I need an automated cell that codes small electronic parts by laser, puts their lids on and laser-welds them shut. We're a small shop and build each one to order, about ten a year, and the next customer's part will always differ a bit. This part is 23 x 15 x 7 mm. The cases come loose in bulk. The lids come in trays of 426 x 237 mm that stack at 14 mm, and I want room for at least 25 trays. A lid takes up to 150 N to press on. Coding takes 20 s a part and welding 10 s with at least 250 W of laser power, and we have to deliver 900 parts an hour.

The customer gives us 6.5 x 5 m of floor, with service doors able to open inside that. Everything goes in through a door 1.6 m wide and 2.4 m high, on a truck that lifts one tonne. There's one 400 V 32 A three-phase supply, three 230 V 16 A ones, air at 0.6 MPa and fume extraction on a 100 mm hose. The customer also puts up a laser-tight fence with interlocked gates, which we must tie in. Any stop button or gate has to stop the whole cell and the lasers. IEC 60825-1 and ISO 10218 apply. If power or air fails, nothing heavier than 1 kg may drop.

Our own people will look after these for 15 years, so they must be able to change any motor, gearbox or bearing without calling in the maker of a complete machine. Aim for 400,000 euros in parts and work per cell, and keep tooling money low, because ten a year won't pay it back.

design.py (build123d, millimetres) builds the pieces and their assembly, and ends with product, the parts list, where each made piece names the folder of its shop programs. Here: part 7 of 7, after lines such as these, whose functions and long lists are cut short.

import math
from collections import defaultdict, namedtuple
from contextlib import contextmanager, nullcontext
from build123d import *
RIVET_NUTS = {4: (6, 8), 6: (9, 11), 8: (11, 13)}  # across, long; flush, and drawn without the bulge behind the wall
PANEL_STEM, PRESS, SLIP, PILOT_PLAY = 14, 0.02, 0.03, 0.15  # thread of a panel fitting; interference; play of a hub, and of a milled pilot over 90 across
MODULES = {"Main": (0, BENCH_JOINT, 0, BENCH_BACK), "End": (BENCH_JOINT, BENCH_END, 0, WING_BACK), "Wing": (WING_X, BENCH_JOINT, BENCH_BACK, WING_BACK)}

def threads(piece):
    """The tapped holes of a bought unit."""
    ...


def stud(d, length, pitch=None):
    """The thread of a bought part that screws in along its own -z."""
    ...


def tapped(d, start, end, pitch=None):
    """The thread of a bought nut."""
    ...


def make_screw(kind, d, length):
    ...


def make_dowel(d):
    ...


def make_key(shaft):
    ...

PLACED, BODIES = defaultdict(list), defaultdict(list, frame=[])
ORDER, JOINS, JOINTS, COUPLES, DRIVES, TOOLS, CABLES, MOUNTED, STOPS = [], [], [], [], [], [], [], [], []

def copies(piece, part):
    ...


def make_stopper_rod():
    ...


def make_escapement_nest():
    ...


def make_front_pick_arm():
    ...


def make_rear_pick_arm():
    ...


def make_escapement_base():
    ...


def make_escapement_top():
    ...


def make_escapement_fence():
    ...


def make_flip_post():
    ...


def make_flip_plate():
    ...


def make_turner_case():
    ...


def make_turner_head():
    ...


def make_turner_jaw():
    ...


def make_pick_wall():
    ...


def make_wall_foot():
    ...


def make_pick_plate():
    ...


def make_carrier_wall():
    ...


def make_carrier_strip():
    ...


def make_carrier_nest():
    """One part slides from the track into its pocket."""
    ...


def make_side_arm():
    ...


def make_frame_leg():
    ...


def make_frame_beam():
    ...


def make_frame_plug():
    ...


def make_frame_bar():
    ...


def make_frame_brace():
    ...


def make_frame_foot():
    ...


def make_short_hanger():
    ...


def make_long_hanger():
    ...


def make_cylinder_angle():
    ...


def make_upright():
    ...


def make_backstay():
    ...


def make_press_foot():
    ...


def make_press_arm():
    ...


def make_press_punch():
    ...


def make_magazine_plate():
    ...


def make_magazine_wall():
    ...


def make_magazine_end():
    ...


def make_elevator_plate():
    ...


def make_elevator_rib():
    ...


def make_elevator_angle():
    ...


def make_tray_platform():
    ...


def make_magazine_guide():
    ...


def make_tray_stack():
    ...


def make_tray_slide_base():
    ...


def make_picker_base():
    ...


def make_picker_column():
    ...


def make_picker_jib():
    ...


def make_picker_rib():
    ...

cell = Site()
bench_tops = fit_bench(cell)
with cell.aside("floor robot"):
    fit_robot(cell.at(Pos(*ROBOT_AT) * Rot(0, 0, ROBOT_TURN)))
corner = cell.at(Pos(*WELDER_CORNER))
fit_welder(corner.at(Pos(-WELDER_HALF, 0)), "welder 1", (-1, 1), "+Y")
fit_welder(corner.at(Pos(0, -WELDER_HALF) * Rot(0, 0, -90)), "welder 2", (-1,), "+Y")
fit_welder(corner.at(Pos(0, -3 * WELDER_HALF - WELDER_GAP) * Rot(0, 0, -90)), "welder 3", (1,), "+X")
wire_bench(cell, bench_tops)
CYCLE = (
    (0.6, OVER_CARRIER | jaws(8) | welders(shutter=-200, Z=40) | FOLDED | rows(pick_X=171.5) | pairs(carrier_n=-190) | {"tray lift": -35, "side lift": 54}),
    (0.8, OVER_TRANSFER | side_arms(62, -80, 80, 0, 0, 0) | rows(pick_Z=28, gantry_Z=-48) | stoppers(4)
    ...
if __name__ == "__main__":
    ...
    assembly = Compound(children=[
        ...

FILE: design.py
        *copies("Stopper rod", make_stopper_rod()),  # Stopper rod
        *copies("Escapement nest", make_escapement_nest()),  # Escapement nest
        *copies("Front pick arm", make_front_pick_arm()),  # Front pick arm
        *copies("Rear pick arm", make_rear_pick_arm()),  # Rear pick arm
        *copies("Escapement base", make_escapement_base()),  # Escapement base
        *copies("Escapement top", make_escapement_top()),  # Escapement top
        *copies("Escapement fence", make_escapement_fence()),  # Escapement fence
        *copies("Flip post", make_flip_post()),  # Flip post
        *copies("Flip plate", make_flip_plate()),  # Flip plate
        *copies("Turner case", make_turner_case()),  # Turner case
        *copies("Turner head", make_turner_head()),  # Turner head
        *copies("Turner jaw", make_turner_jaw()),  # Turner jaw
        *copies("Pick wall", make_pick_wall()),  # Pick wall
        *copies("Wall foot", make_wall_foot()),  # Wall foot
        *copies("Pick plate", make_pick_plate()),  # Pick plate
        *copies("Carrier wall", make_carrier_wall()),  # Carrier wall
        *copies("Carrier strip", make_carrier_strip()),  # Carrier strip
        *copies("Carrier nest", make_carrier_nest()),  # Carrier nest
        *copies("Side arm", make_side_arm()),  # Side arm
        *copies("Frame leg", make_frame_leg()),  # Frame leg
        *copies("Frame beam", make_frame_beam()),  # Frame beam
        *copies("Frame plug", make_frame_plug()),  # Frame plug
        *copies("Frame bar", make_frame_bar()),  # Frame bar
        *copies("Frame brace", make_frame_brace()),  # Frame brace
        *copies("Frame foot", make_frame_foot()),  # Frame foot
        *copies("Short hanger", make_short_hanger()),  # Short hanger
        *copies("Long hanger", make_long_hanger()),  # Long hanger
        *copies("Cylinder angle", make_cylinder_angle()),  # Cylinder angle
        *copies("Upright", make_upright()),  # Upright
        *copies("Blue upright", make_upright()),  # Blue upright
        *copies("Backstay", make_backstay()),  # Backstay
        *copies("Pink backstay", make_backstay()),  # Pink backstay
        *copies("Press foot", make_press_foot()),  # Press foot
        *copies("Press arm", make_press_arm()),  # Press arm
        *copies("Blue press arm", make_press_arm()),  # Blue press arm
        *copies("Press punch", make_press_punch()),  # Press punch
        *copies("Magazine plate", make_magazine_plate()),  # Magazine plate
        *copies("Magazine wall", make_magazine_wall()),  # Magazine wall
        *copies("Magazine end", make_magazine_end()),  # Magazine end
        *copies("Elevator plate", make_elevator_plate()),  # Elevator plate
        *copies("Elevator rib", make_elevator_rib()),  # Elevator rib
        *copies("Elevator angle", make_elevator_angle()),  # Elevator angle
        *copies("Tray platform", make_tray_platform()),  # Tray platform
        *copies("Magazine guide", make_magazine_guide()),  # Magazine guide
        *copies("Tray stack", make_tray_stack()),  # Tray stack
        *copies("Tray slide base", make_tray_slide_base()),  # Tray slide base
        *copies("Picker base", make_picker_base()),  # Picker base
        *copies("Picker column", make_picker_column()),  # Picker column
        *copies("Picker jib", make_picker_jib()),  # Picker jib
        *copies("Picker rib", make_picker_rib()),  # Picker rib
        *copies("Button screw M4x10", make_screw("Button", 4, 10)),  # Button screw M4x10
        *copies("Button screw M5x10", make_screw("Button", 5, 10)),  # Button screw M5x10
        *copies("Cap screw M3x10", make_screw("Cap", 3, 10)),  # Cap screw M3x10
        *copies("Cap screw M4x12", make_screw("Cap", 4, 12)),  # Cap screw M4x12
        *copies("Cap screw M4x16", make_screw("Cap", 4, 16)),  # Cap screw M4x16
        *copies("Cap screw M5x16", make_screw("Cap", 5, 16)),  # Cap screw M5x16
        *copies("Cap screw M5x20", make_screw("Cap", 5, 20)),  # Cap screw M5x20
        *copies("Cap screw M6x16", make_screw("Cap", 6, 16)),  # Cap screw M6x16
        *copies("Cap screw M6x20", make_screw("Cap", 6, 20)),  # Cap screw M6x20
        *copies("Cap screw M8x25", make_screw("Cap", 8, 25)),  # Cap screw M8x25
        *copies("Cap screw M10x30", make_screw("Cap", 10, 30)),  # Cap screw M10x30
        *copies("Flat screw M4x20", make_screw("Flat", 4, 20)),  # Flat screw M4x20
        *copies("Flat screw M5x18", make_screw("Flat", 5, 18)),  # Flat screw M5x18
        *copies("Flat screw M6x20", make_screw("Flat", 6, 20)),  # Flat screw M6x20
        *copies("Flat screw M6x30", make_screw("Flat", 6, 30)),  # Flat screw M6x30
        *copies("Flat screw M8x25", make_screw("Flat", 8, 25)),  # Flat screw M8x25
        *copies("Flat screw M8x55", make_screw("Flat", 8, 55)),  # Flat screw M8x55
        *copies("Set screw M4x5", make_screw("Set", 4, 5)),  # Set screw M4x5
        *copies("Dowel 4x10", make_dowel(4)),  # Dowel 4x10
        *copies("Dowel 6x16", make_dowel(6)),  # Dowel 6x16
        *copies("Dowel 8x20", make_dowel(8)),  # Dowel 8x20
        *copies("Key 5", make_key(14)),  # Key 5
        *copies("Key 6", make_key(22)),  # Key 6
    ])

    product = {
        "name": "Laser coding and welding cell",
        "yearly": 10,
        "pieces": {
            "Servo 50 W stator": {"bought": "AC servo motor 230 V 50 W 0.16 N m, 6000 rpm at most, with 24 V brake, absolute encoder and thermal protector", "finish": "#55555a paint", "grams": 390},
            "Servo 50 W rotor": {"bought": "AC servo motor 230 V 50 W 0.16 N m, 6000 rpm at most, with 24 V brake, absolute encoder and thermal protector", "finish": "steel", "grams": 99},
            "Servo 100 W stator": {"bought": "AC servo motor 230 V 100 W 0.32 N m, 6000 rpm at most, with 24 V brake, absolute encoder and thermal protector", "finish": "#55555a paint", "grams": 510},
            "Servo 100 W rotor": {"bought": "AC servo motor 230 V 100 W 0.32 N m, 6000 rpm at most, with 24 V brake, absolute encoder and thermal protector", "finish": "steel", "grams": 120},
            "Servo 200 W stator": {"bought": "AC servo motor 230 V 200 W 0.64 N m, 6000 rpm at most, with 24 V brake, absolute encoder and thermal protector", "finish": "#55555a paint", "grams": 975},
            "Servo 200 W rotor": {"bought": "AC servo motor 230 V 200 W 0.64 N m, 6000 rpm at most, with 24 V brake, absolute encoder and thermal protector", "finish": "steel", "grams": 325},
            "Servo 400 W stator": {"bought": "AC servo motor 230 V 400 W 1.27 N m, 6000 rpm at most, with 24 V brake, absolute encoder and thermal protector", "finish": "#55555a paint", "grams": 1312},
            "Servo 400 W rotor": {"bought": "AC servo motor 230 V 400 W 1.27 N m, 6000 rpm at most, with 24 V brake, absolute encoder and thermal protector", "finish": "steel", "grams": 438},
            "Servo 1800 W stator": {"bought": "AC servo motor 230 V 1800 W 6 N m, 4500 rpm at most, with 24 V brake, absolute encoder and thermal protector", "finish": "#55555a paint", "grams": 5400},
            "Servo 1800 W rotor": {"bought": "AC servo motor 230 V 1800 W 6 N m, 4500 rpm at most, with 24 V brake, absolute encoder and thermal protector", "finish": "steel", "grams": 1700},
            "Servo 2000 W stator": {"bought": "AC servo motor 230 V 2000 W 7.7 N m, 3000 rpm at most, with 24 V brake, absolute encoder and thermal protector", "finish": "#28282a paint", "grams": 7875},
            "Servo 2000 W rotor": {"bought": "AC servo motor 230 V 2000 W 7.7 N m, 3000 rpm at most, with 24 V brake, absolute encoder and thermal protector", "finish": "steel", "grams": 2625},
            "Strain wave 11 case": {"bought": "strain wave reducer size 11, 50:1, sealed, with crossed-roller bearing", "finish": "steel", "grams": 72},
            "Strain wave 11 output": {"bought": "strain wave reducer size 11, 50:1, sealed, with crossed-roller bearing", "finish": "steel", "grams": 26, "threads": threads("Strain wave 11 output")},
            "Strain wave 11 input": {"bought": "strain wave reducer size 11, 50:1, sealed, with crossed-roller bearing", "finish": "steel", "grams": 13},
            "Strain wave 17 case": {"bought": "strain wave reducer size 17, 100:1, sealed, with crossed-roller bearing", "finish": "steel", "grams": 330, "threads": threads("Strain wave 17 case")},
            "Strain wave 17 output": {"bought": "strain wave reducer size 17, 100:1, sealed, with crossed-roller bearing", "finish": "steel", "grams": 130, "threads": threads("Strain wave 17 output")},
            "Strain wave 17 input": {"bought": "strain wave reducer size 17, 100:1, sealed, with crossed-roller bearing", "finish": "steel", "grams": 28},
            "Tilt reducer case": {"bought": "strain wave reducer size 17 with input shaft, 50:1, sealed, with crossed-roller bearing", "finish": "steel", "grams": 374},
            "Tilt reducer output": {"bought": "strain wave reducer size 17 with input shaft, 50:1, sealed, with crossed-roller bearing", "finish": "steel", "grams": 130, "threads": threads("Tilt reducer output")},
            "Tilt reducer input": {"bought": "strain wave reducer size 17 with input shaft, 50:1, sealed, with crossed-roller bearing", "finish": "steel", "grams": 32},
            "Strain wave 20 case": {"bought": "high-torque strain wave reducer size 20, 120:1, sealed, with crossed-roller bearing", "finish": "steel", "grams": 605, "threads": threads("Strain wave 20 case")},
            "Strain wave 20 output": {"bought": "high-torque strain wave reducer size 20, 120:1, sealed, with crossed-roller bearing", "finish": "steel", "grams": 270, "threads": threads("Strain wave 20 output")},
            "Strain wave 20 input": {"bought": "high-torque strain wave reducer size 20, 120:1, sealed, with crossed-roller bearing", "finish": "steel", "grams": 62},
            "Strain wave 32 case": {"bought": "hollow-shaft strain wave reducer size 32, 50:1, sealed, with crossed-roller bearing for 580 N m of tilt", "finish": "#ffd400 paint", "grams": 1950},
            "Strain wave 32 output": {"bought": "hollow-shaft strain wave reducer size 32, 50:1, sealed, with crossed-roller bearing for 580 N m of tilt", "finish": "steel", "grams": 780, "threads": threads("Strain wave 32 output")},
            "Strain wave 32 input": {"bought": "hollow-shaft strain wave reducer size 32, 50:1, sealed, with crossed-roller bearing for 580 N m of tilt", "finish": "steel", "grams": 370},
            "Cycloid 25 case": {"bought": "cycloidal reducer size 25, 81:1, sealed, with angular-contact main bearings", "finish": "#ffd400 paint", "grams": 2145},
            "Cycloid 25 output": {"bought": "cycloidal reducer size 25, 81:1, sealed, with angular-contact main bearings", "finish": "steel", "grams": 970, "threads": threads("Cycloid 25 output")},
            "Cycloid 25 input": {"bought": "cycloidal reducer size 25, 81:1, sealed, with angular-contact main bearings", "finish": "steel", "grams": 390},
            "Rotary table case": {"bought": "rotary table gearbox size 130, 18:1, sealed, with crossed-roller bearing", "finish": "#707070 paint", "grams": 5600, "threads": threads("Rotary table case")},
            "Rotary table output": {"bought": "rotary table gearbox size 130, 18:1, sealed, with crossed-roller bearing", "finish": "steel", "grams": 1400, "threads": threads("Rotary table output")},
            "Rotary table input": {"bought": "rotary table gearbox size 130, 18:1, sealed, with crossed-roller bearing", "finish": "steel", "grams": 700},
            "Cycloid 60 case": {"bought": "cycloidal reducer size 60 with motor adapter, 121:1, sealed, with angular-contact main bearings", "finish": "#ffb400 paint", "grams": 7425, "threads": threads("Cycloid 60 case")},
            "Cycloid 60 output": {"bought": "cycloidal reducer size 60 with motor adapter, 121:1, sealed, with angular-contact main bearings", "finish": "steel", "grams": 2300, "threads": threads("Cycloid 60 output")},
            "Cycloid 60 input": {"bought": "cycloidal reducer size 60 with motor adapter, 121:1, sealed, with angular-contact main bearings", "finish": "steel", "grams": 1350},
            "Bearing 6000 inner": {"bought": "BEARING 6000"},
            "Bearing 6000 outer": {"bought": "BEARING 6000"},
            "Bearing 6805 inner": {"bought": "BEARING 6805"},
            "Bearing 6805 outer": {"bought": "BEARING 6805"},
            "Bearing 6820 inner": {"bought": "ball bearing 6820-2RS, 100 x 125 x 13", "finish": "steel", "grams": 130},
            "Bearing 6820 outer": {"bought": "ball bearing 6820-2RS, 100 x 125 x 13", "finish": "steel", "grams": 190},
            "Pulley 8": {"bought": "timing pulley GT2 32 teeth, bore 8", "finish": "aluminium", "grams": 9},
            "Pulley 10": {"bought": "timing pulley HTD 5M 20 teeth, bore 10", "finish": "aluminium", "grams": 22},
            "Pulley 14": {"bought": "timing pulley HTD 5M 32 teeth, bore 14", "finish": "aluminium", "grams": 125},
            "Round socket": {"bought": "panel socket M20x1.5, keyed, 19 contacts, 250 V 7 A", "finish": "black plastic", "grams": 45, "threads": stud(20, PANEL_STEM, 1.5)},
            "Power socket": {"bought": "heavy-duty panel socket 24B, keyed, 9 contacts 500 V 40 A, 21 contacts 16 A and earth", "finish": "#8c8c8c paint", "grams": 320},
            "Cable gland": {"bought": "cable gland M20x1.5 with strain relief, 6 to 13", "finish": "black plastic", "grams": 14, "threads": stud(20, PANEL_STEM, 1.5)},
            "Ring nut M20": {"bought": "ring nut M20x1.5", "finish": "brass", "grams": 7, "threads": tapped(20, 0, 4, 1.5)},
            "Ring nut M22": {"bought": "ring nut M22x1", "finish": "brass", "grams": 7, "threads": tapped(22, 0, 4, 1)},
            "Rivet nut M4": {"bought": "knurled rivet nut M4, flush head", "finish": "zinc steel", "grams": 0.9, "threads": tapped(4, 0, -RIVET_NUTS[4][1])},
            "Rivet nut M6": {"bought": "knurled rivet nut M6, flush head", "finish": "zinc steel", "grams": 3, "threads": tapped(6, 0, -RIVET_NUTS[6][1])},
            "Rivet nut M8": {"bought": "knurled rivet nut M8, flush head", "finish": "zinc steel", "grams": 4.5, "threads": tapped(8, 0, -RIVET_NUTS[8][1])},
            "Grommet": {"bought": "push-in rubber grommet 32", "finish": "black rubber", "grams": 1.6},
            "Small grommet": {"bought": "push-in rubber grommet 16", "finish": "black rubber", "grams": 0.9},
            "Earth stud": {"bought": "knurled self-clinching earth stud M6 with toothed washer, ring terminal and nut", "finish": "zinc steel", "grams": 9},
            "Shuttle axis body": {"bought": "ball screw linear module 170 wide, stroke 500, lead 10, with profile rails, limit sensors and a cable way under its cover", "finish": "#e6e6e6 paint", "grams": 11000, "threads": threads("Shuttle axis body")},
            "Shuttle axis carriage": {"bought": "ball screw linear module 170 wide, stroke 500, lead 10, with profile rails, limit sensors and a cable way under its cover", "finish": "aluminium", "grams": 3800, "threads": threads("Shuttle axis carriage")},
            "Shuttle axis screw": {"bought": "ball screw linear module 170 wide, stroke 500, lead 10, with profile rails, limit sensors and a cable way under its cover", "finish": "steel", "grams": 1035},
            "Cross axis body": {"bought": "ball screw linear module 170 wide, stroke 800, lead 20, with profile rails and limit sensors", "finish": "#e6e6e6 paint", "grams": 14500, "threads": threads("Cross axis body")},
            "Cross axis carriage": {"bought": "ball screw linear module 170 wide, stroke 800, lead 20, with profile rails and limit sensors", "finish": "aluminium", "grams": 3800, "threads": threads("Cross axis carriage")},
            "Cross axis screw": {"bought": "ball screw linear module 170 wide, stroke 800, lead 20, with profile rails and limit sensors", "finish": "steel", "grams": 1485},
            "Long axis body": {"bought": "ball screw linear module 90 wide, stroke 900, lead 20, with profile rails and limit sensors", "finish": "#505054 paint", "grams": 7500, "threads": threads("Long axis body")},
            "Long axis carriage": {"bought": "ball screw linear module 90 wide, stroke 900, lead 20, with profile rails and limit sensors", "finish": "aluminium", "grams": 1100, "threads": threads("Long axis carriage")},
            "Long axis screw": {"bought": "ball screw linear module 90 wide, stroke 900, lead 20, with profile rails and limit sensors", "finish": "steel", "grams": 1635},
            "Short axis body": {"bought": "ball screw linear module 90 wide, stroke 500, lead 10, with profile rails and limit sensors", "finish": "#505054 paint", "grams": 5000, "threads": threads("Short axis body")},
            "Short axis carriage": {"bought": "ball screw linear module 90 wide, stroke 500, lead 10, with profile rails and limit sensors", "finish": "aluminium", "grams": 1100, "threads": threads("Short axis carriage")},
            "Short axis screw": {"bought": "ball screw linear module 90 wide, stroke 500, lead 10, with profile rails and limit sensors", "finish": "steel", "grams": 1035},
            "Focus axis body": {"bought": "ball screw linear module 90 wide, stroke 100, lead 5, with profile rails and limit sensors", "finish": "#e6e6e6 paint", "grams": 2400, "threads": threads("Focus axis body")},
            "Focus axis carriage": {"bought": "ball screw linear module 90 wide, stroke 100, lead 5, with profile rails and limit sensors", "finish": "aluminium", "grams": 1100, "threads": threads("Focus axis carriage")},
            "Focus axis screw": {"bought": "ball screw linear module 90 wide, stroke 100, lead 5, with profile rails and limit sensors", "finish": "steel", "grams": 435},
            "Lift axis body": {"bought": "ball screw linear module 70 wide, stroke 200, lead 5, with profile rails and limit sensors", "finish": "#77778a paint", "grams": 1300, "threads": threads("Lift axis body")},
            "Lift axis carriage": {"bought": "ball screw linear module 70 wide, stroke 200, lead 5, with profile rails and limit sensors", "finish": "aluminium", "grams": 380, "threads": threads("Lift axis carriage")},
            "Lift axis screw": {"bought": "ball screw linear module 70 wide, stroke 200, lead 5, with profile rails and limit sensors", "finish": "steel", "grams": 312},
            "Shutter cylinder body": {"bought": "guided air cylinder, bore 20, stroke 200, with rod lock that holds when the air is off, and reed switches", "finish": "aluminium", "grams": 1700},
            "Shutter cylinder rods": {"bought": "guided air cylinder, bore 20, stroke 200, with rod lock that holds when the air is off, and reed switches", "finish": "steel", "grams": 510, "threads": threads("Shutter cylinder rods")},
            "Tray cylinder body": {"bought": "guided air cylinder, bore 25, stroke 125, with stroke adjuster and reed switches", "finish": "#10b890 paint", "grams": 1200},
            "Tray cylinder rods": {"bought": "guided air cylinder, bore 25, stroke 125, with stroke adjuster and reed switches", "finish": "steel", "grams": 360, "threads": threads("Tray cylinder rods")},
            "Push cylinder body": {"bought": "guided air cylinder, bore 16, stroke 60, with stroke adjuster and reed switches", "finish": "#1414c8 paint", "grams": 500},
            "Push cylinder rods": {"bought": "guided air cylinder, bore 16, stroke 60, with stroke adjuster and reed switches", "finish": "steel", "grams": 150, "threads": threads("Push cylinder rods")},
            "Mini cylinder body": {"bought": "guided air cylinder, bore 10, stroke 30, with stroke adjuster and reed switches", "finish": "#48b048 paint", "grams": 170},
            "Mini cylinder rods": {"bought": "guided air cylinder, bore 10, stroke 30, with stroke adjuster and reed switches", "finish": "steel", "grams": 51, "threads": threads("Mini cylinder rods")},
            "Tray slide body": {"bought": "guided rodless air cylinder, bore 50, stroke 1000, with displacement encoder and positioning valve", "finish": "#d8d8dc paint", "grams": 14000},
            "Tray slide carriage": {"bought": "guided rodless air cylinder, bore 50, stroke 1000, with displacement encoder and positioning valve", "finish": "#4c8c28 paint", "grams": 4000, "threads": threads("Tray slide carriage")},
            "Pick slide body": {"bought": "electric guide-rod slider, stroke 320, lead 12, with closed-loop motor 24 V 50 W, built-in driver and home sensor", "finish": "#d8d8dc paint", "grams": 1500},
            "Pick slide carriage": {"bought": "electric guide-rod slider, stroke 320, lead 12, with closed-loop motor 24 V 50 W, built-in driver and home sensor", "finish": "#8c8c94 paint", "grams": 400, "threads": threads("Pick slide carriage")},
            "Arm base": {"folder": "arm_base", "material": "aluminium A356", "finish": "#8c8c8c paint"},
            "Arm socket plate": {"folder": "arm_socket_plate", "material": "aluminium 6061-T6", "finish": "#3c3c3c paint"},
            "Arm turret": {"folder": "arm_turret", "material": "aluminium A356", "finish": "#f2f2f2 paint"},
            "Arm turret cover": {"folder": "arm_turret_cover", "material": "PA12", "finish": "#f2f2f2 plastic"},
            "Arm drive side": {"folder": "arm_drive_side", "material": "aluminium A356", "finish": "#a0a0a0 paint"},
            "Arm cable side": {"folder": "arm_cable_side", "material": "aluminium A356", "finish": "#a0a0a0 paint"},
            "Arm side cover": {"folder": "arm_side_cover", "material": "PA12", "finish": "#b4b4b4 plastic"},
            "Arm elbow": {"folder": "arm_elbow", "material": "aluminium A356", "finish": "#f2f2f2 paint"},
            "Arm forearm": {"folder": "arm_forearm", "material": "aluminium A356", "finish": "#f2f2f2 paint"},
            "Arm motor plate": {"folder": "arm_motor_plate", "material": "mild steel S235", "finish": "zinc steel"},
            "Arm wrist belt": {"bought": "timing belt GT2 6 wide, 234 long", "finish": "black rubber", "grams": 3},
            "Arm wrist cover": {"folder": "arm_wrist_cover", "material": "PA12", "finish": "#dcdcdc plastic"},
            "Arm wrist": {"folder": "arm_wrist", "material": "aluminium 6061-T6", "finish": "#f2f2f2 paint"},
            "Roll actuator case": {"bought": "strain wave servo actuator 24 V 20 W, 50:1, with brake and encoder", "finish": "#d0d0d0 paint", "grams": 330},
            "Roll actuator output": {"bought": "strain wave servo actuator 24 V 20 W, 50:1, with brake and encoder", "finish": "steel", "grams": 120, "threads": threads("Roll actuator output")},
            "Suction plate": {"folder": "suction_plate", "material": "aluminium 6061-T6", "finish": "aluminium"},
            "Suction cup": {"bought": "bellows suction cup 10 with M5 stem and barb", "finish": "black rubber", "grams": 14, "threads": stud(5, 6)},
            "Robot foot": {"folder": "robot_foot", "material": "mild steel S235", "finish": "#ffee14 paint"},
            "Robot front wall": {"folder": "robot_front_wall", "material": "mild steel S235", "finish": "#d26414 paint"},
            "Robot rear wall": {"folder": "robot_rear_wall", "material": "mild steel S235", "finish": "#d26414 paint"},
            "Robot side wall": {"folder": "robot_side_wall", "material": "mild steel S235", "finish": "#d26414 paint"},
            "Robot terminal box": {"folder": "robot_terminal_box", "material": "mild steel S235", "finish": "#f0f0f0 paint"},
            "Robot terminal lid": {"folder": "robot_terminal_lid", "material": "aluminium 6061-T6", "finish": "#787890 paint"},
            "Robot base lid": {"folder": "robot_base_lid", "material": "mild steel S235", "finish": "#ffee14 paint"},
            "Slew ring": {"folder": "slew_ring", "material": "mild steel S235", "finish": "#ffb414 paint"},
            "Slew drive case": {"bought": "hollow cycloidal reducer with right-angle bevel input and angular-contact main bearings, 90:1, 980 N m, 40 rpm at most", "finish": "#505050 paint", "grams": 34000, "threads": threads("Slew drive case")},
            "Slew drive output": {"bought": "hollow cycloidal reducer with right-angle bevel input and angular-contact main bearings, 90:1, 980 N m, 40 rpm at most", "finish": "steel", "grams": 26000, "threads": threads("Slew drive output")},
            "Slew drive input": {"bought": "hollow cycloidal reducer with right-angle bevel input and angular-contact main bearings, 90:1, 980 N m, 40 rpm at most", "finish": "steel", "grams": 4200},
            "Turret": {"folder": "turret", "material": "aluminium A356", "finish": "#ffd400 paint"},
            "Shoulder trunnion": {"folder": "shoulder_trunnion", "material": "aluminium 6061-T6", "finish": "#ffb400 paint"},
            "Pulley shaft": {"folder": "pulley_shaft", "material": "steel C45", "finish": "steel"},
            "Lower arm": {"folder": "lower_arm", "material": "aluminium A356", "finish": "#ffe81e paint"},
            "Lower arm cover": {"folder": "lower_arm_cover", "material": "aluminium 6061-T6", "finish": "#ff9614 paint"},
            "Elbow cap": {"folder": "elbow_cap", "material": "aluminium 6061-T6", "finish": "#ffb414 paint"},
            "Elbow belt": {"bought": "timing belt HTD 5M 20 wide, 1565 long", "finish": "black rubber", "grams": 70},
            "Idler hub": {"bought": "eccentric belt tensioner, roller 40 x 24, throw 8", "finish": "steel", "grams": 160, "threads": threads("Idler hub")},
            "Idler roller": {"bought": "eccentric belt tensioner, roller 40 x 24, throw 8", "finish": "steel", "grams": 100},
            "Elbow lug": {"folder": "elbow_lug", "material": "aluminium 6061-T6", "finish": "#e0a014 paint"},
            "Elbow housing": {"folder": "elbow_housing", "material": "aluminium A356", "finish": "#ffe000 paint"},
            "Elbow bulkhead": {"folder": "elbow_bulkhead", "material": "aluminium 6061-T6", "finish": "aluminium"},
            "Elbow motor plate": {"folder": "elbow_motor_plate", "material": "aluminium 6061-T6", "finish": "#f0f0f0 paint"},
            "Roll pinion": {"folder": "roll_pinion", "material": "steel C45", "finish": "steel"},
            "Tilt pinion": {"folder": "tilt_pinion", "material": "steel C45", "finish": "steel"},
            "Flange pinion": {"folder": "flange_pinion", "material": "steel C45", "finish": "steel"},
            "Roll wheel": {"folder": "roll_wheel", "material": "steel C45", "finish": "steel"},
            "Tilt wheel": {"folder": "tilt_wheel", "material": "steel C45", "finish": "steel"},
            "Flange wheel": {"folder": "flange_wheel", "material": "steel C45", "finish": "steel"},
            "Tilt shaft": {"folder": "tilt_shaft", "material": "hardened shaft steel", "finish": "steel"},
            "Flange shaft": {"folder": "flange_shaft", "material": "hardened shaft steel", "finish": "steel"},
            "Shaft support": {"bought": "oil-filled sintered bronze bush 10 x 14 x 10", "finish": "brass", "grams": 5},
            "Forearm tube": {"folder": "forearm_tube", "material": "mild steel S235", "finish": "#ffe000 paint"},
            "Forearm flange": {"folder": "forearm_flange", "material": "mild steel S235", "finish": "#ffd400 paint"},
            "Wrist fork": {"folder": "wrist_fork", "material": "aluminium A356", "finish": "#ffc814 paint"},
            "Mitre case": {"bought": "twin bevel gearbox 1:1, two concentric hollow inputs, two outputs", "finish": "steel", "grams": 1100},
            "Mitre outer input": {"bought": "twin bevel gearbox 1:1, two concentric hollow inputs, two outputs", "finish": "steel", "grams": 48},
            "Mitre inner input": {"bought": "twin bevel gearbox 1:1, two concentric hollow inputs, two outputs", "finish": "steel", "grams": 21},
            "Mitre tilt output": {"bought": "twin bevel gearbox 1:1, two concentric hollow inputs, two outputs", "finish": "steel", "grams": 62},
            "Mitre flange output": {"bought": "twin bevel gearbox 1:1, two concentric hollow inputs, two outputs", "finish": "steel", "grams": 46},
            "Wrist belt": {"bought": "timing belt HTD 5M 7 wide, 345 long", "finish": "black rubber", "grams": 6},
            "Wrist idler hub": {"bought": "eccentric belt tensioner, roller 22 x 10, throw 2.5", "finish": "steel", "grams": 30},
            "Wrist idler roller": {"bought": "eccentric belt tensioner, roller 22 x 10, throw 2.5", "finish": "steel", "grams": 13},
            "Wrist cover": {"folder": "wrist_cover", "material": "PA12", "finish": "#e67814 plastic"},
            "Tilt housing": {"folder": "tilt_housing", "material": "aluminium 6061-T6", "finish": "#e6961e paint"},
            "Wrist trunnion": {"folder": "wrist_trunnion", "material": "steel C45", "finish": "steel"},
            "Wrist idler shaft": {"folder": "wrist_idler_shaft", "material": "hardened shaft steel", "finish": "steel"},
            "Flange gearbox case": {"bought": "right-angle planetary gearbox size 60, 32:1, flange output, sealed", "finish": "#961428 paint", "grams": 1300},
            "Flange gearbox output": {"bought": "right-angle planetary gearbox size 60, 32:1, flange output, sealed", "finish": "steel", "grams": 700, "threads": threads("Flange gearbox output")},
            "Flange gearbox input": {"bought": "right-angle planetary gearbox size 60, 32:1, flange output, sealed", "finish": "steel", "grams": 22},
            "Gripper adapter": {"folder": "gripper_adapter", "material": "aluminium 6061-T6", "finish": "aluminium"},
            "Gripper body": {"bought": "parallel gripper, twin air cylinder, bore 25, stroke 24, with pilot check valves that hold when the air is off", "finish": "aluminium", "grams": 620},
            "Gripper jaw": {"bought": "parallel gripper, twin air cylinder, bore 25, stroke 24, with pilot check valves that hold when the air is off", "finish": "steel", "grams": 100, "threads": threads("Gripper jaw")},
            "Gripper finger": {"folder": "gripper_finger", "material": "aluminium 6061-T6", "finish": "aluminium"},
            "Hinge fixed": {"bought": "weld-on concealed cabinet hinge, 95 degree stop", "finish": "zinc steel", "grams": 55},
            "Hinge moving": {"bought": "weld-on concealed cabinet hinge, 95 degree stop", "finish": "zinc steel", "grams": 18},
            "Butt hinge fixed": {"bought": "weld-on butt hinge 80, 95 degree stop", "finish": "zinc steel", "grams": 110},
            "Butt hinge moving": {"bought": "weld-on butt hinge 80, 95 degree stop", "finish": "zinc steel", "grams": 90},
            "Flush pull": {"bought": "snap-in flush pull 110 x 44", "finish": "#50505a plastic", "grams": 24, "material": "PP"},
            "Door lock": {"bought": "snap-in keyed quarter-turn lock 19 with detents", "finish": "black plastic", "grams": 6, "material": "PP"},
            "Lock barrel": {"bought": "snap-in keyed quarter-turn lock 19 with detents", "finish": "zinc steel", "grams": 18, "threads": threads("Lock barrel")},
            "Lock cam": {"bought": "lock cam 45 with lead-in, square 8", "finish": "zinc steel", "grams": 16},
            "Lock keeper": {"bought": "weld-on lock keeper, adjustable by 2", "finish": "zinc steel", "grams": 55, "threads": threads("Lock keeper")},
            "Door switch": {"bought": "inductive safety switch 24 V, two channels, range 4 mm on all metals", "finish": "#e6c800 plastic", "grams": 12},
            "Magnetic catch": {"bought": "magnetic door catch 40 N, self-aligning", "finish": "#50505a plastic", "grams": 30},
            "Filter fan": {"bought": "filter fan 230 V 40 W, 500 m3/h, with finger guard and thermal protector", "finish": "#50505a plastic", "grams": 1300},
            "Levelling foot": {"bought": "bolt-down levelling foot M16, pad 80 with two anchor holes", "finish": "black rubber", "grams": 480, "threads": stud(16, 35)},
            "Swivel caster": {"bought": "swivel caster 65 with M12 stem", "finish": "#3c3c3c paint", "grams": 620, "threads": stud(12, 15)},
            "Levelling caster": {"bought": "levelling caster 80 with M12 stem and anchor plate, foot down", "finish": "#3c3c3c paint", "grams": 1250, "threads": stud(12, 12)},
            "Servo drive": {"bought": "four-axis servo drive 230 V, 4 x 3 A rated, 9 A peak, overload protection, safe torque off for each axis, brake outputs", "finish": "#3c3c46 plastic", "grams": 6500},
            "Controller": {"bought": "PLC with motion card and 32 inputs, 32 outputs, 24 V", "finish": "#5a6478 plastic", "grams": 1400},
            "Power supply": {"bought": "power supply 230 V to 24 V 20 A, fused", "finish": "aluminium", "grams": 1400},
            "Safety block": {"bought": "circuit breaker 16 A, 30 mA RCD, two contactors, three two-channel safety relays and earth bar on a rail", "finish": "#e6c800 plastic", "grams": 1500},
            "Bench safety block": {"bought": "three-pole circuit breaker 32 A, 30 mA RCD, branch fuses, two contactors, two-channel safety relay and earth bar on a rail", "finish": "#e6c800 plastic", "grams": 2200},
            "Vacuum bank": {"bought": "terminal of twelve vacuum ejectors with valves and switches, 24 V, 0.6 MPa", "finish": "#8ca0b4 plastic", "grams": 1900},
            "Feeder controller": {"bought": "vibratory feeder controller 230 V, seven channels, each with amplitude setting and 24 V run input", "finish": "#d2d2d7 paint", "grams": 3200},
            "Gas valve": {"bought": "shielding gas solenoid valve 24 V 1.7 W with throttle", "finish": "brass", "grams": 350},
            "Laser source": {"bought": "fibre laser source 300 W, 230 V 1200 W, air cooled", "finish": "#d2d2d7 paint", "grams": 28000},
            "Computer": {"bought": "industrial PC 24 V 60 W with scanner and camera cards", "finish": "#32323c paint", "grams": 4500},
            "Robot controller": {"bought": "six-axis robot controller with servo drives, 230 V, safe torque off, brake outputs", "finish": "#d2d2d7 paint", "grams": 28000},
            "Valve bank": {"bought": "valve terminal 24 V, 5/2 valves, 0.6 MPa", "finish": "#8ca0b4 plastic", "grams": 1900},
            "Interface board": {"folder": "interface_board", "material": "FR4", "finish": "green"},
            "Board spacer": {"bought": "hexagon spacer M3 x 10, male and female", "finish": "brass", "grams": 1, "threads": stud(3, 5) + threads("Board spacer")},
            "Welder post": {"folder": "welder_post", "material": "mild steel S235", "finish": "#8e8c98 paint"},
            "Welder cross rail": {"folder": "welder_cross_rail", "material": "mild steel S235", "finish": "#8e8c98 paint"},
            "Welder side rail": {"folder": "welder_side_rail", "material": "mild steel S235", "finish": "#8e8c98 paint"},
            "Welder short rail": {"folder": "welder_short_rail", "material": "mild steel S235", "finish": "#8e8c98 paint"},
            "Welder foot plate": {"folder": "welder_foot_plate", "material": "mild steel S235", "finish": "#8e8c98 paint"},
            "Welder side skin": {"folder": "welder_side_skin", "material": "steel DC01", "finish": "#8e8c98 paint"},
            "Welder rear skin": {"folder": "welder_rear_skin", "material": "steel DC01", "finish": "#8e8c98 paint"},
            "Welder fascia": {"folder": "welder_fascia", "material": "steel DC01", "finish": "#8e8c98 paint"},
            "Knee liner": {"folder": "knee_liner", "material": "steel DC01", "finish": "#8e8c98 paint"},
            "Knee roof": {"folder": "knee_roof", "material": "steel DC01", "finish": "#8e8c98 paint"},
            "Button tray": {"folder": "button_tray", "material": "steel DC01", "finish": "#1478c8 paint"},
            "Button flap": {"folder": "button_flap", "material": "steel DC01", "finish": "#d8d4d8 paint"},
            "Welder floor": {"folder": "welder_floor", "material": "steel DC01", "finish": "#8e8c98 paint"},
            "Back plate": {"folder": "back_plate", "material": "steel DC01", "finish": "zinc steel"},
            "Upper door": {"folder": "upper_door", "material": "steel DC01", "finish": "#dcd8dc paint"},
            "Door frame": {"folder": "door_frame", "material": "steel DC01", "finish": "#8e8c98 paint"},
            "Lock cover": {"folder": "lock_cover", "material": "steel DC01", "finish": "#8e8c98 paint"},
            "Door seal": {"bought": "self-adhesive EPDM foam strip 14 wide, 3.1 m", "material": "foam", "finish": "black rubber", "grams": 130},
            "Vent door": {"folder": "vent_door", "material": "steel DC01", "finish": "#dcd8dc paint"},
            "Service door": {"folder": "service_door", "material": "steel DC01", "finish": "#dcd8dc paint"},
            "Drawer case": {"bought": "keyboard drawer 19 inch with telescopic slides", "finish": "zinc steel", "grams": 3200},
            "Drawer": {"bought": "keyboard drawer 19 inch with telescopic slides", "finish": "#d8d4d8 paint", "grams": 2400},
            "Stop button": {"bought": "emergency stop button 22, M22x1, two contacts 24 V 6 A", "finish": "#d21414 plastic", "grams": 45, "threads": stud(22, PANEL_STEM, 1)},
            "Green button": {"bought": "push button 22, M22x1, lit, 24 V 3 A", "finish": "#50c828 plastic", "grams": 25, "threads": stud(22, PANEL_STEM, 1)},
            "Black button": {"bought": "push button 22, M22x1, 24 V 3 A", "finish": "black plastic", "grams": 25, "threads": stud(22, PANEL_STEM, 1)},
            "Selector switch": {"bought": "key selector switch 22, M22x1, 24 V 3 A", "finish": "black plastic", "grams": 35, "threads": stud(22, PANEL_STEM, 1)},
            "Main switch": {"bought": "lockable rotary main switch, four poles, 400 V 40 A, centre fixing M22x1", "finish": "#46464b plastic", "grams": 130, "threads": stud(22, PANEL_STEM, 1)},
            "Deck": {"folder": "deck", "material": "mild steel S235", "finish": "#fafafa paint"},
            "Start plate": {"folder": "start_plate", "material": "aluminium 6061-T6", "finish": "#f5d878 paint"},
            "Ready plate": {"folder": "ready_plate", "material": "aluminium 6061-T6", "finish": "#f5d878 paint"},
            "Shuttle nest": {"folder": "shuttle_nest", "material": "aluminium 6061-T6", "finish": "aluminium"},
            "Locating pin": {"bought": "locating pin 8 with M5 stem, hardened", "finish": "steel", "grams": 5, "threads": stud(5, 8)},
            "Seating sensor": {"bought": "flat inductive sensor 24 V, 4 mm on all metals", "finish": "black plastic", "grams": 12},

            "Weld fixture": {"folder": "weld_fixture", "material": "aluminium 6061-T6", "finish": "aluminium"},
            "Thrust pin": {"bought": "lateral spring plunger 6 x 7 in an acetal press-in sleeve, 10 N", "finish": "steel", "grams": 0.6},
            "Bridge foot": {"folder": "bridge_foot", "material": "mild steel S235", "finish": "#8cb4c8 paint"},
            "Bridge post": {"folder": "bridge_post", "material": "mild steel S235", "finish": "#8cb4c8 paint"},
            "Bridge beam": {"folder": "bridge_beam", "material": "mild steel S235", "finish": "#8cb4c8 paint"},
            "Bridge pad": {"folder": "bridge_pad", "material": "mild steel S235", "finish": "#8cb4c8 paint"},
            "Focus plate": {"folder": "focus_plate", "material": "aluminium 6061-T6", "finish": "aluminium"},
            "Head plate": {"folder": "head_plate", "material": "aluminium 6061-T6", "finish": "aluminium"},
            "Scan head": {"bought": "galvanometer scan head 24 V with F-theta lens, collimator and coaxial camera", "finish": "#6e64b4 paint", "grams": 5200},
            "Gas nozzle": {"bought": "shielding gas slot nozzle 100 wide on a stand", "finish": "aluminium", "grams": 240},
            "Fume nozzle": {"bought": "fume extraction nozzle 50 on a stand", "finish": "aluminium", "grams": 190},
            "Fume branch": {"bought": "duct branch 100 to two hoses 45, galvanised", "finish": "zinc steel", "grams": 190},
            "Hood side": {"folder": "hood_side", "material": "steel DC01", "finish": "#8e8c98 paint"},
            "Hood roof": {"folder": "hood_roof", "material": "steel DC01", "finish": "#c8c6da paint"},
            "Hood front": {"folder": "hood_front", "material": "steel DC01", "finish": "#8e8c98 paint"},
            "Hood jamb": {"folder": "hood_jamb", "material": "mild steel S235", "finish": "#8e8c98 paint"},
            "Hood lintel": {"folder": "hood_lintel", "material": "mild steel S235", "finish": "#8e8c98 paint"},
            "Hood cleat": {"folder": "hood_cleat", "material": "aluminium 6061-T6", "finish": "aluminium"},
            "Shutter pad": {"folder": "shutter_pad", "material": "mild steel S235", "finish": "#8e8c98 paint"},
            "Shutter": {"folder": "shutter", "material": "aluminium 5052-H32", "finish": "black paint"},
            "Safety edge": {"bought": "contact safety edge with sealing lip, EPDM, 20 high, mitred to order", "material": "rubber EPDM", "finish": "black rubber", "grams": 150},
            "Shutter seal": {"bought": "self-adhesive pile seal 17 wide, flame retardant, 2.7 m", "material": "felt", "finish": "black plastic", "grams": 40},
            "Console": {"folder": "console", "material": "steel DC01", "finish": "#94929e paint"},
            "Console end": {"folder": "console_end", "material": "steel DC01", "finish": "#8e8c98 paint"},
            "Fume port": {"folder": "fume_port", "material": "mild steel S235", "finish": "#9696a0 paint"},
            "Monitor": {"bought": "panel monitor 17 inch, 24 V 25 W", "finish": "black plastic", "grams": 3600},
            "Monitor screen": {"bought": "panel monitor 17 inch, 24 V 25 W", "finish": "#0a0adc plastic", "grams": 350},
            "Touch panel": {"bought": "touch panel 7 inch, 24 V 8 W", "finish": "#464646 plastic", "grams": 770},
            "Tower pole": {"bought": "tower light 24 V, three colours, on a pole", "finish": "#9678dc paint", "grams": 260},
            "Tower lamp": {"bought": "tower light 24 V, three colours, on a pole", "finish": "#e6e6e6 plastic", "grams": 380},
            "Gas inlet": {"bought": "bulkhead gas coupling, M20x1.5", "finish": "#1e96dc paint", "grams": 90, "threads": stud(20, PANEL_STEM, 1.5)},
            "Right partition": {"folder": "right_partition", "material": "steel DC01", "finish": "#dcd8dc paint"},
            "Left partition": {"folder": "left_partition", "material": "steel DC01", "finish": "#dcd8dc paint"},
            "Divider": {"folder": "divider", "material": "mild steel S235", "finish": "#bab4ba paint"},
            "Divider angle": {"folder": "divider_angle", "material": "mild steel S235", "finish": "#b4b4c8 paint"},
            "Light curtain": {"bought": "safety light curtain 24 V, 230 high, type 4", "finish": "#e6e6e6 paint", "grams": 260},
            "Curtain window": {"bought": "safety light curtain 24 V, 230 high, type 4", "finish": "#e60a0a plastic", "grams": 14},
            "Bench post": {"folder": "bench_post", "material": "mild steel S235", "finish": "#737078 paint"},
            "Main x rail": {"folder": "main_x_rail", "material": "mild steel S235", "finish": "#737078 paint"},
            "Main y rail": {"folder": "main_y_rail", "material": "mild steel S235", "finish": "#737078 paint"},
            "Main floor": {"folder": "main_floor", "material": "steel DC01", "finish": "#737078 paint"},
            "Main top": {"folder": "main_top", "material": "aluminium 6061-T6", "finish": "#fcfcfc paint"},
            "End x rail": {"folder": "end_x_rail", "material": "mild steel S235", "finish": "#737078 paint"},
            "End y rail": {"folder": "end_y_rail", "material": "mild steel S235", "finish": "#737078 paint"},
            "End floor": {"folder": "end_floor", "material": "steel DC01", "finish": "#737078 paint"},
            "End top": {"folder": "end_top", "material": "aluminium 6061-T6", "finish": "#fcfcfc paint"},
            "Wing x rail": {"folder": "wing_x_rail", "material": "mild steel S235", "finish": "#737078 paint"},
            "Wing y rail": {"folder": "wing_y_rail", "material": "mild steel S235", "finish": "#737078 paint"},
            "Wing floor": {"folder": "wing_floor", "material": "steel DC01", "finish": "#737078 paint"},
            "Wing top": {"folder": "wing_top", "material": "aluminium 6061-T6", "finish": "#fcfcfc paint"},
            "Main end skin": {"folder": "main_end_skin", "material": "steel DC01", "finish": "#7c7c7c paint"},
            "Main rear skin": {"folder": "main_rear_skin", "material": "steel DC01", "finish": "#7c7c7c paint"},
            "Wing rear skin": {"folder": "wing_rear_skin", "material": "steel DC01", "finish": "#7c7c7c paint"},
            "End side skin": {"folder": "end_side_skin", "material": "steel DC01", "finish": "#7c7c7c paint"},
            "End rear skin": {"folder": "end_rear_skin", "material": "steel DC01", "finish": "#7c7c7c paint"},
            "Access door": {"folder": "access_door", "material": "steel DC01", "finish": "#7c7c7c paint"},
            "Wing end skin": {"folder": "wing_end_skin", "material": "mild steel S235", "finish": "#7c7c7c paint"},
            "Service skin": {"folder": "service_skin", "material": "steel DC01", "finish": "#767078 paint"},
            "Service tray": {"folder": "service_tray", "material": "steel DC01", "finish": "#f0f0f0 paint"},
            "Air unit": {"bought": "filter regulator with gauge and soft-start valve G1/4, 0.6 MPa", "finish": "#28283c paint", "grams": 650},
            "Mains inlet": {"bought": "panel inlet 400 V 32 A, five poles, centre fixing M22x1", "finish": "#e6d264 plastic", "grams": 260, "threads": stud(22, PANEL_STEM, 1)},
            "Bench foot plate": {"folder": "bench_foot_plate", "material": "mild steel S235", "finish": "#e6e6e6 paint"},
            "Tie plate": {"folder": "tie_plate", "material": "mild steel S235", "finish": "#f0f0f0 paint"},
            "Bench door": {"folder": "bench_door", "material": "steel DC01", "finish": "#b9a5be paint"},
            "Shelf back": {"folder": "shelf_back", "material": "mild steel S235", "finish": "#646464 paint"},
            "Shelf gusset": {"folder": "shelf_gusset", "material": "mild steel S235", "finish": "#c85a28 paint"},
            "Magazine gusset": {"folder": "magazine_gusset", "material": "mild steel S235", "finish": "#c85a28 paint"},
            "Support post 66": {"bought": "support post 16 x 66, M8 stud and M6 hole", "finish": "#500a3c paint", "grams": 99, "threads": stud(8, 8) + threads("Support post 66")},
            "Support post 110": {"bought": "support post 16 x 110, M8 stud and M6 hole", "finish": "#500a3c paint", "grams": 165, "threads": stud(8, 8) + threads("Support post 110")},
            "Support post 140": {"bought": "support post 16 x 140, M8 stud and M6 hole", "finish": "#b44678 paint", "grams": 210, "threads": stud(8, 8) + threads("Support post 140")},
            "Support post 290": {"bought": "support post 16 x 290, M8 stud and M6 hole", "finish": "#b44678 paint", "grams": 435, "threads": stud(8, 8) + threads("Support post 290")},
            "Support post 346": {"bought": "support post 16 x 346, M8 stud and M6 hole", "finish": "steel", "grams": 519, "threads": stud(8, 8) + threads("Support post 346")},
            "Platform base": {"folder": "platform_base", "material": "aluminium 6061-T6", "finish": "#e6e6e6 paint"},
            "Platform top": {"folder": "platform_top", "material": "aluminium 6061-T6", "finish": "#fcfcfc paint"},
            "Disc": {"folder": "disc", "material": "aluminium 6061-T6", "finish": "#00f0f0 paint"},
            "Nest": {"folder": "nest", "material": "acetal (POM)", "finish": "#e60a28 plastic"},
            "Marker column": {"bought": "fibre laser marker 20 W, 230 V 300 W, on a lifting column", "finish": "#e8e4ea paint", "grams": 23000},
            "Marker lens": {"bought": "fibre laser marker 20 W, 230 V 300 W, on a lifting column", "finish": "black plastic", "grams": 600},
            "Gantry post": {"folder": "gantry_post", "material": "mild steel S235", "finish": "#f0f0f0 paint"},
            "Gantry arm": {"folder": "gantry_arm", "material": "mild steel S235", "finish": "#f0f0f0 paint"},
            "Post foot": {"folder": "post_foot", "material": "aluminium 6061-T6", "finish": "#1e1edc paint"},
            "Chain tray": {"folder": "chain_tray", "material": "aluminium 6061-T6", "finish": "#282828 paint"},
            "Gantry plate": {"folder": "gantry_plate", "material": "aluminium 6061-T6", "finish": "#14b482 paint"},
            "Energy chain": {"bought": "energy chain 60 x 34, pitch 45, radius 43, with fixed end bracket", "finish": "#1e1e1e plastic", "grams": 2100},
            "Chain end": {"bought": "towing bracket for energy chain 60 x 34", "finish": "#1e1e1e plastic", "grams": 25, "threads": threads("Chain end")},
            "Head chain": {"bought": "energy chain 60 x 34, pitch 45, radius 100, with fixed end bracket", "finish": "#1e1e1e plastic", "grams": 920},
            "Head tow arm": {"folder": "head_tow_arm", "material": "steel DC01", "finish": "black paint"},
            "Tow arm": {"folder": "tow_arm", "material": "steel DC01", "finish": "#1e1e1e paint"},
            "Lift plate": {"folder": "lift_plate", "material": "aluminium 6061-T6", "finish": "#505054 paint"},
            "Picker arm": {"folder": "picker_arm", "material": "aluminium 6061-T6", "finish": "#28a0a0 paint"},
            "Picker foot": {"folder": "picker_foot", "material": "aluminium 6061-T6", "finish": "#28a0a0 paint"},
            "Shelf base": {"folder": "shelf_base", "material": "aluminium 6061-T6", "finish": "#eefaff paint"},
            "Shelf top": {"folder": "shelf_top", "material": "aluminium 6061-T6", "finish": "#eefaff paint"},
            "Bowl base": {"folder": "bowl_base", "material": "mild steel S235", "finish": "#6e0a50 paint"},
            "White bowl base": {"folder": "bowl_base", "material": "mild steel S235", "finish": "#fafafa paint"},
            "Bowl plate": {"folder": "bowl_plate", "material": "mild steel S235", "finish": "#6e0a50 paint"},
            "White bowl plate": {"folder": "bowl_plate", "material": "mild steel S235", "finish": "#fafafa paint"},
            "Bowl drive": {"bought": "electromagnetic bowl feeder drive 200, 230 V 60 W", "finish": "#500a3c paint", "grams": 14000, "threads": threads("Bowl drive")},
            "Pale bowl drive": {"bought": "electromagnetic bowl feeder drive 200, clockwise, 230 V 60 W", "finish": "#c8dcd2 paint", "grams": 14000, "threads": threads("Pale bowl drive")},
            "Bowl": {"folder": "bowl", "material": "PA12", "finish": "#6e0a50 plastic"},
            "Clockwise bowl": {"folder": "clockwise_bowl", "material": "PA12", "finish": "#0ad2d2 plastic"},
            "Feeder base": {"folder": "feeder_base", "material": "mild steel S235", "finish": "#6e0a50 paint"},
            "Feeder plate": {"folder": "feeder_plate", "material": "mild steel S235", "finish": "#6e0a50 paint"},
            "Linear feeder": {"bought": "electromagnetic linear feeder drive, 230 V 20 W", "finish": "#46082d paint", "grams": 3600, "threads": threads("Linear feeder")},
            "Feed track": {"folder": "feed_track", "material": "stainless steel 304", "finish": "stainless steel"},
            "Return track": {"folder": "return_track", "material": "stainless steel 304", "finish": "stainless steel"},
            "Stopper body": {"bought": "track escapement: air cylinder, bore 8, stroke 5, on a saddle, with part sensor", "finish": "#46082d paint", "grams": 35},
            "Stopper rod": {"bought": "track escapement: air cylinder, bore 8, stroke 5, on a saddle, with part sensor", "finish": "steel", "grams": 5},
            "Escapement nest": {"folder": "escapement_nest", "material": "aluminium 6061-T6", "finish": "aluminium"},
            "Front pick arm": {"folder": "front_pick_arm", "material": "aluminium 6061-T6", "finish": "#787380 paint"},
            "Rear pick arm": {"folder": "rear_pick_arm", "material": "aluminium 6061-T6", "finish": "#787380 paint"},
            "Escapement base": {"folder": "escapement_base", "material": "aluminium 6061-T6", "finish": "#ffff00 paint"},
            "Escapement top": {"folder": "escapement_top", "material": "aluminium 6061-T6", "finish": "#fcfcfc paint"},
            "Escapement fence": {"folder": "escapement_fence", "material": "aluminium 6061-T6", "finish": "#787380 paint"},
            "Flip post": {"folder": "flip_post", "material": "aluminium 6061-T6", "finish": "#1414e6 paint"},
            "Flip plate": {"folder": "flip_plate", "material": "aluminium 6061-T6", "finish": "#1414e6 paint"},
            "Turner case": {"bought": "rotary air cylinder 180 degrees with adjustable stops and two-finger gripper, bore 16", "finish": "#1414c8 paint", "grams": 620},
            "Turner head": {"bought": "rotary air cylinder 180 degrees with adjustable stops and two-finger gripper, bore 16", "finish": "#146478 paint", "grams": 240},
            "Turner jaw": {"bought": "rotary air cylinder 180 degrees with adjustable stops and two-finger gripper, bore 16", "finish": "#1414c8 paint", "grams": 15},
            "Pick wall": {"folder": "pick_wall", "material": "aluminium 6061-T6", "finish": "#fce6fc paint"},
            "Wall foot": {"folder": "wall_foot", "material": "aluminium 6061-T6", "finish": "#f0f0f0 paint"},
            "Pick plate": {"folder": "pick_plate", "material": "aluminium 6061-T6", "finish": "#787380 paint"},
            "Carrier wall": {"folder": "carrier_wall", "material": "aluminium 6061-T6", "finish": "#2828a0 paint"},
            "Carrier strip": {"folder": "carrier_strip", "material": "aluminium 6061-T6", "finish": "#32323c paint"},
            "Carrier nest": {"folder": "carrier_nest", "material": "aluminium 6061-T6", "finish": "#fa3cfa paint"},
            "Side arm": {"folder": "side_arm", "material": "aluminium 6061-T6", "finish": "#d8d8dc paint"},
            "Frame leg": {"folder": "frame_leg", "material": "mild steel S235", "finish": "#8ce6c8 paint"},
            "Frame beam": {"folder": "frame_beam", "material": "mild steel S235", "finish": "#8ce6c8 paint"},
            "Frame plug": {"bought": "ribbed tube plug 40 x 40", "finish": "#8ce6c8 plastic", "grams": 7, "material": "HDPE"},
            "Frame bar": {"folder": "frame_bar", "material": "mild steel S235", "finish": "#8ce6c8 paint"},
            "Frame brace": {"folder": "frame_brace", "material": "mild steel S235", "finish": "#8ce6c8 paint"},
            "Frame foot": {"folder": "frame_foot", "material": "mild steel S235", "finish": "#8ce6c8 paint"},
            "Short hanger": {"folder": "short_hanger", "material": "aluminium 6061-T6", "finish": "#505054 paint"},
            "Long hanger": {"folder": "long_hanger", "material": "aluminium 6061-T6", "finish": "#0af082 paint"},
            "Cylinder angle": {"folder": "cylinder_angle", "material": "aluminium 6063-T6", "finish": "#8c8c8c paint"},
            "Upright": {"folder": "upright", "material": "aluminium 6061-T6", "finish": "#46aabe paint"},
            "Blue upright": {"folder": "upright", "material": "aluminium 6061-T6", "finish": "#2846b4 paint"},
            "Backstay": {"folder": "backstay", "material": "aluminium 6061-T6", "finish": "#64b432 paint"},
            "Pink backstay": {"folder": "backstay", "material": "aluminium 6061-T6", "finish": "#c8468c paint"},
            "Press foot": {"folder": "press_foot", "material": "aluminium 6061-T6", "finish": "#f0f0f0 paint"},
            "Press arm": {"folder": "press_arm", "material": "aluminium 6061-T6", "finish": "#fafafa paint"},
            "Blue press arm": {"folder": "press_arm", "material": "aluminium 6061-T6", "finish": "#1414e6 paint"},
            "Press punch": {"bought": "urethane-faced press pad 30 with M8 stem", "finish": "black rubber", "grams": 190, "threads": stud(8, 10)},
            "Magazine plate": {"folder": "magazine_plate", "material": "aluminium 6061-T6", "finish": "#f5d2e1 paint"},
            "Magazine wall": {"folder": "magazine_wall", "material": "aluminium 6061-T6", "finish": "#c832c8 paint"},
            "Magazine end": {"folder": "magazine_end", "material": "aluminium 6061-T6", "finish": "#32d2b4 paint"},
            "Elevator plate": {"folder": "elevator_plate", "material": "aluminium 6061-T6", "finish": "#fafafa paint"},
            "Elevator rib": {"folder": "elevator_rib", "material": "aluminium 6061-T6", "finish": "#d2823c paint"},
            "Elevator angle": {"folder": "elevator_angle", "material": "aluminium 6063-T6", "finish": "aluminium"},
            "Tray platform": {"folder": "tray_platform", "material": "aluminium 6061-T6", "finish": "aluminium"},
            "Magazine guide": {"folder": "magazine_guide", "material": "aluminium 6061-T6", "finish": "#e6dc78 paint"},
            "Tray stack": {"bought": "stack of 15 moulded carrier trays, 237 x 426", "finish": "#8c8c8c plastic", "grams": 4200, "prop": True},
            "Tray slide base": {"folder": "tray_slide_base", "material": "aluminium 6061-T6", "finish": "#3c0a82 paint"},
            "Picker base": {"folder": "picker_base", "material": "aluminium 6061-T6", "finish": "#8c8c8c paint"},
            "Picker column": {"folder": "picker_column", "material": "aluminium 6061-T6", "finish": "#a03cc8 paint"},
            "Picker jib": {"folder": "picker_jib", "material": "aluminium 6061-T6", "finish": "#0af5c8 paint"},
            "Picker rib": {"folder": "picker_rib", "material": "aluminium 6061-T6", "finish": "aluminium"},
            "Button screw M4x10": {"bought": "ISO7380 M4x10"},
            "Button screw M5x10": {"bought": "ISO7380 M5x10"},
            "Cap screw M3x10": {"bought": "ISO4762 M3x10"},
            "Cap screw M4x12": {"bought": "ISO4762 M4x12"},
            "Cap screw M4x16": {"bought": "ISO4762 M4x16"},
            "Cap screw M5x16": {"bought": "ISO4762 M5x16"},
            "Cap screw M5x20": {"bought": "ISO4762 M5x20"},
            "Cap screw M6x16": {"bought": "ISO4762 M6x16"},
            "Cap screw M6x20": {"bought": "ISO4762 M6x20"},
            "Cap screw M8x25": {"bought": "ISO4762 M8x25"},
            "Cap screw M10x30": {"bought": "ISO4762 M10x30"},
            "Flat screw M4x20": {"bought": "ISO10642 M4x20"},
            "Flat screw M5x18": {"bought": "ISO10642 M5x18"},
            "Flat screw M6x20": {"bought": "ISO10642 M6x20"},
            "Flat screw M6x30": {"bought": "ISO10642 M6x30"},
            "Flat screw M8x25": {"bought": "ISO10642 M8x25"},
            "Flat screw M8x55": {"bought": "ISO10642 M8x55"},
            "Set screw M4x5": {"bought": "ISO4026 M4x5"},
            "Dowel 4x10": {"bought": "ISO2338 4x10"},
            "Dowel 6x16": {"bought": "ISO2338 6x16"},
            "Dowel 8x20": {"bought": "ISO2338 8x20"},
            "Key 5": {"bought": "parallel key DIN 6885 A 5 x 5 x 14", "finish": "steel", "grams": 2.5},
            "Key 6": {"bought": "parallel key DIN 6885 A 6 x 6 x 25", "finish": "steel", "grams": 6.7},
        },
        "bodies": {body: names for body, names in BODIES.items()},
        # Screws on links, carriages and feeders go in with medium thread locker.
        "joins": JOINS,
        # These pieces are squared, screwed together and reamed as a pair. Those whose dowels aren't driven are then parted, cleaned and put back on them.
        # Bought units come with their pin holes and slots finished, and are not reamed at assembly.
        "tolerances": {"together": [["Arm base", "Main top"], ["Arm base", "End top"], ["Arm cable side", "Arm drive side"], ["Bridge foot", "Deck"], ["Elbow lug", "Elbow housing"],
                                    *[["Tie plate", module + " top"] for module in MODULES]]},
        "joints": JOINTS,
        "stops": STOPS,
        "couples": COUPLES,
        "drives": DRIVES,
        "tools": TOOLS,
        # Each welder, 3.3 kW: 230 V 16 A by its rear lead and main switch to the safety block (breaker, RCD, earth bar for frame and hood), which feeds the
        # fan, and by its contactors the four-axis servo drive (Y1, Y2, X, Z: 400 W, 3 A rated and 9 A peak each, with brake and encoder in one lead) and the
        # laser source (1200 W). 24 V 20 A from the power supply feeds the PLC (buttons, seating sensors), the computer (scan head, the source's power and
        # gate signals, monitor, touch panel), the valve bank (shutters, with air from the bench) and the interface board (tower light, and the gas valve
        # between the roof inlet and the nozzles).
        # Bench, 15.5 kW: 400 V 32 A inlet and main switch, 230 V a phase, to the bench safety block (breaker, RCD, branch fuses, earth bar for the three
        # frames), whose contactors feed five servo drives (six tables, four gantry axes, two transfers, two overhead axes, two elevators, the
        # tray shuttle, the side carrier), four robot controllers, six markers (300 W each), the feeder controller (a channel for each of the seven
        # vibrators) and the fan. 24 V 20 A feeds the PLC (a lead to each marker, the stoppers' sensors, the tray slide's encoder), the air unit, two valve
        # banks (0.6 MPa; a twin hose with reed switch leads to each cylinder) and the vacuum bank (a hose to each set of cups).
        # The two pick slides and two carriers (2 A each) take their 24 V through the safety block's contactors, and their positions from the PLC.
        # The floor robot's motors, brakes and earth come by its 24B power socket, its encoders by two round sockets; each arm has two sockets for each.
        # Stop circuit: two channels run through the six stop buttons, the fence's socket and every upper door switch, and by a lead of
        # their own from the bench's safety block to each welder's. Opening either drops all contactors and safe torque off, sets the brakes, vents the air
        # unit and inhibits the lasers. A source's interlock closes only with both of its welder's shutter switches made; a safety edge reverses its shutter.
        # Each station's light curtains have a safety relay of their own: while the robot reaches in, it takes the torque off that shuttle alone and sets its brake.
        # The cell needs a laser-tight fence with interlocked gates round it, which belongs to the site
        "cables": CABLES,
        "order": ORDER,
        # A part goes from a bowl along its track, by the pick to the escapement nest, by the turner and arm A or C to a table, and under a marker. The gantry
        # drops it into the third bowl or on the return track, a carrier brings it to arm B, which lays it in a fixture; a press shuts its lid, and the
        # robot takes the fixture to a welder.
        "show": [{"move": move, "seconds": seconds} for seconds, move in CYCLE],
        # The robot's foot, the welders' feet and the bench's casters are all anchored to the floor.
        "stands": False,
        "mounted": MOUNTED,
        # The power is that of all four supplies together, at the 230 V that the loads see.
        "spec": {"grams": 3820000, "volts": 230, "watts": 25400},
    }
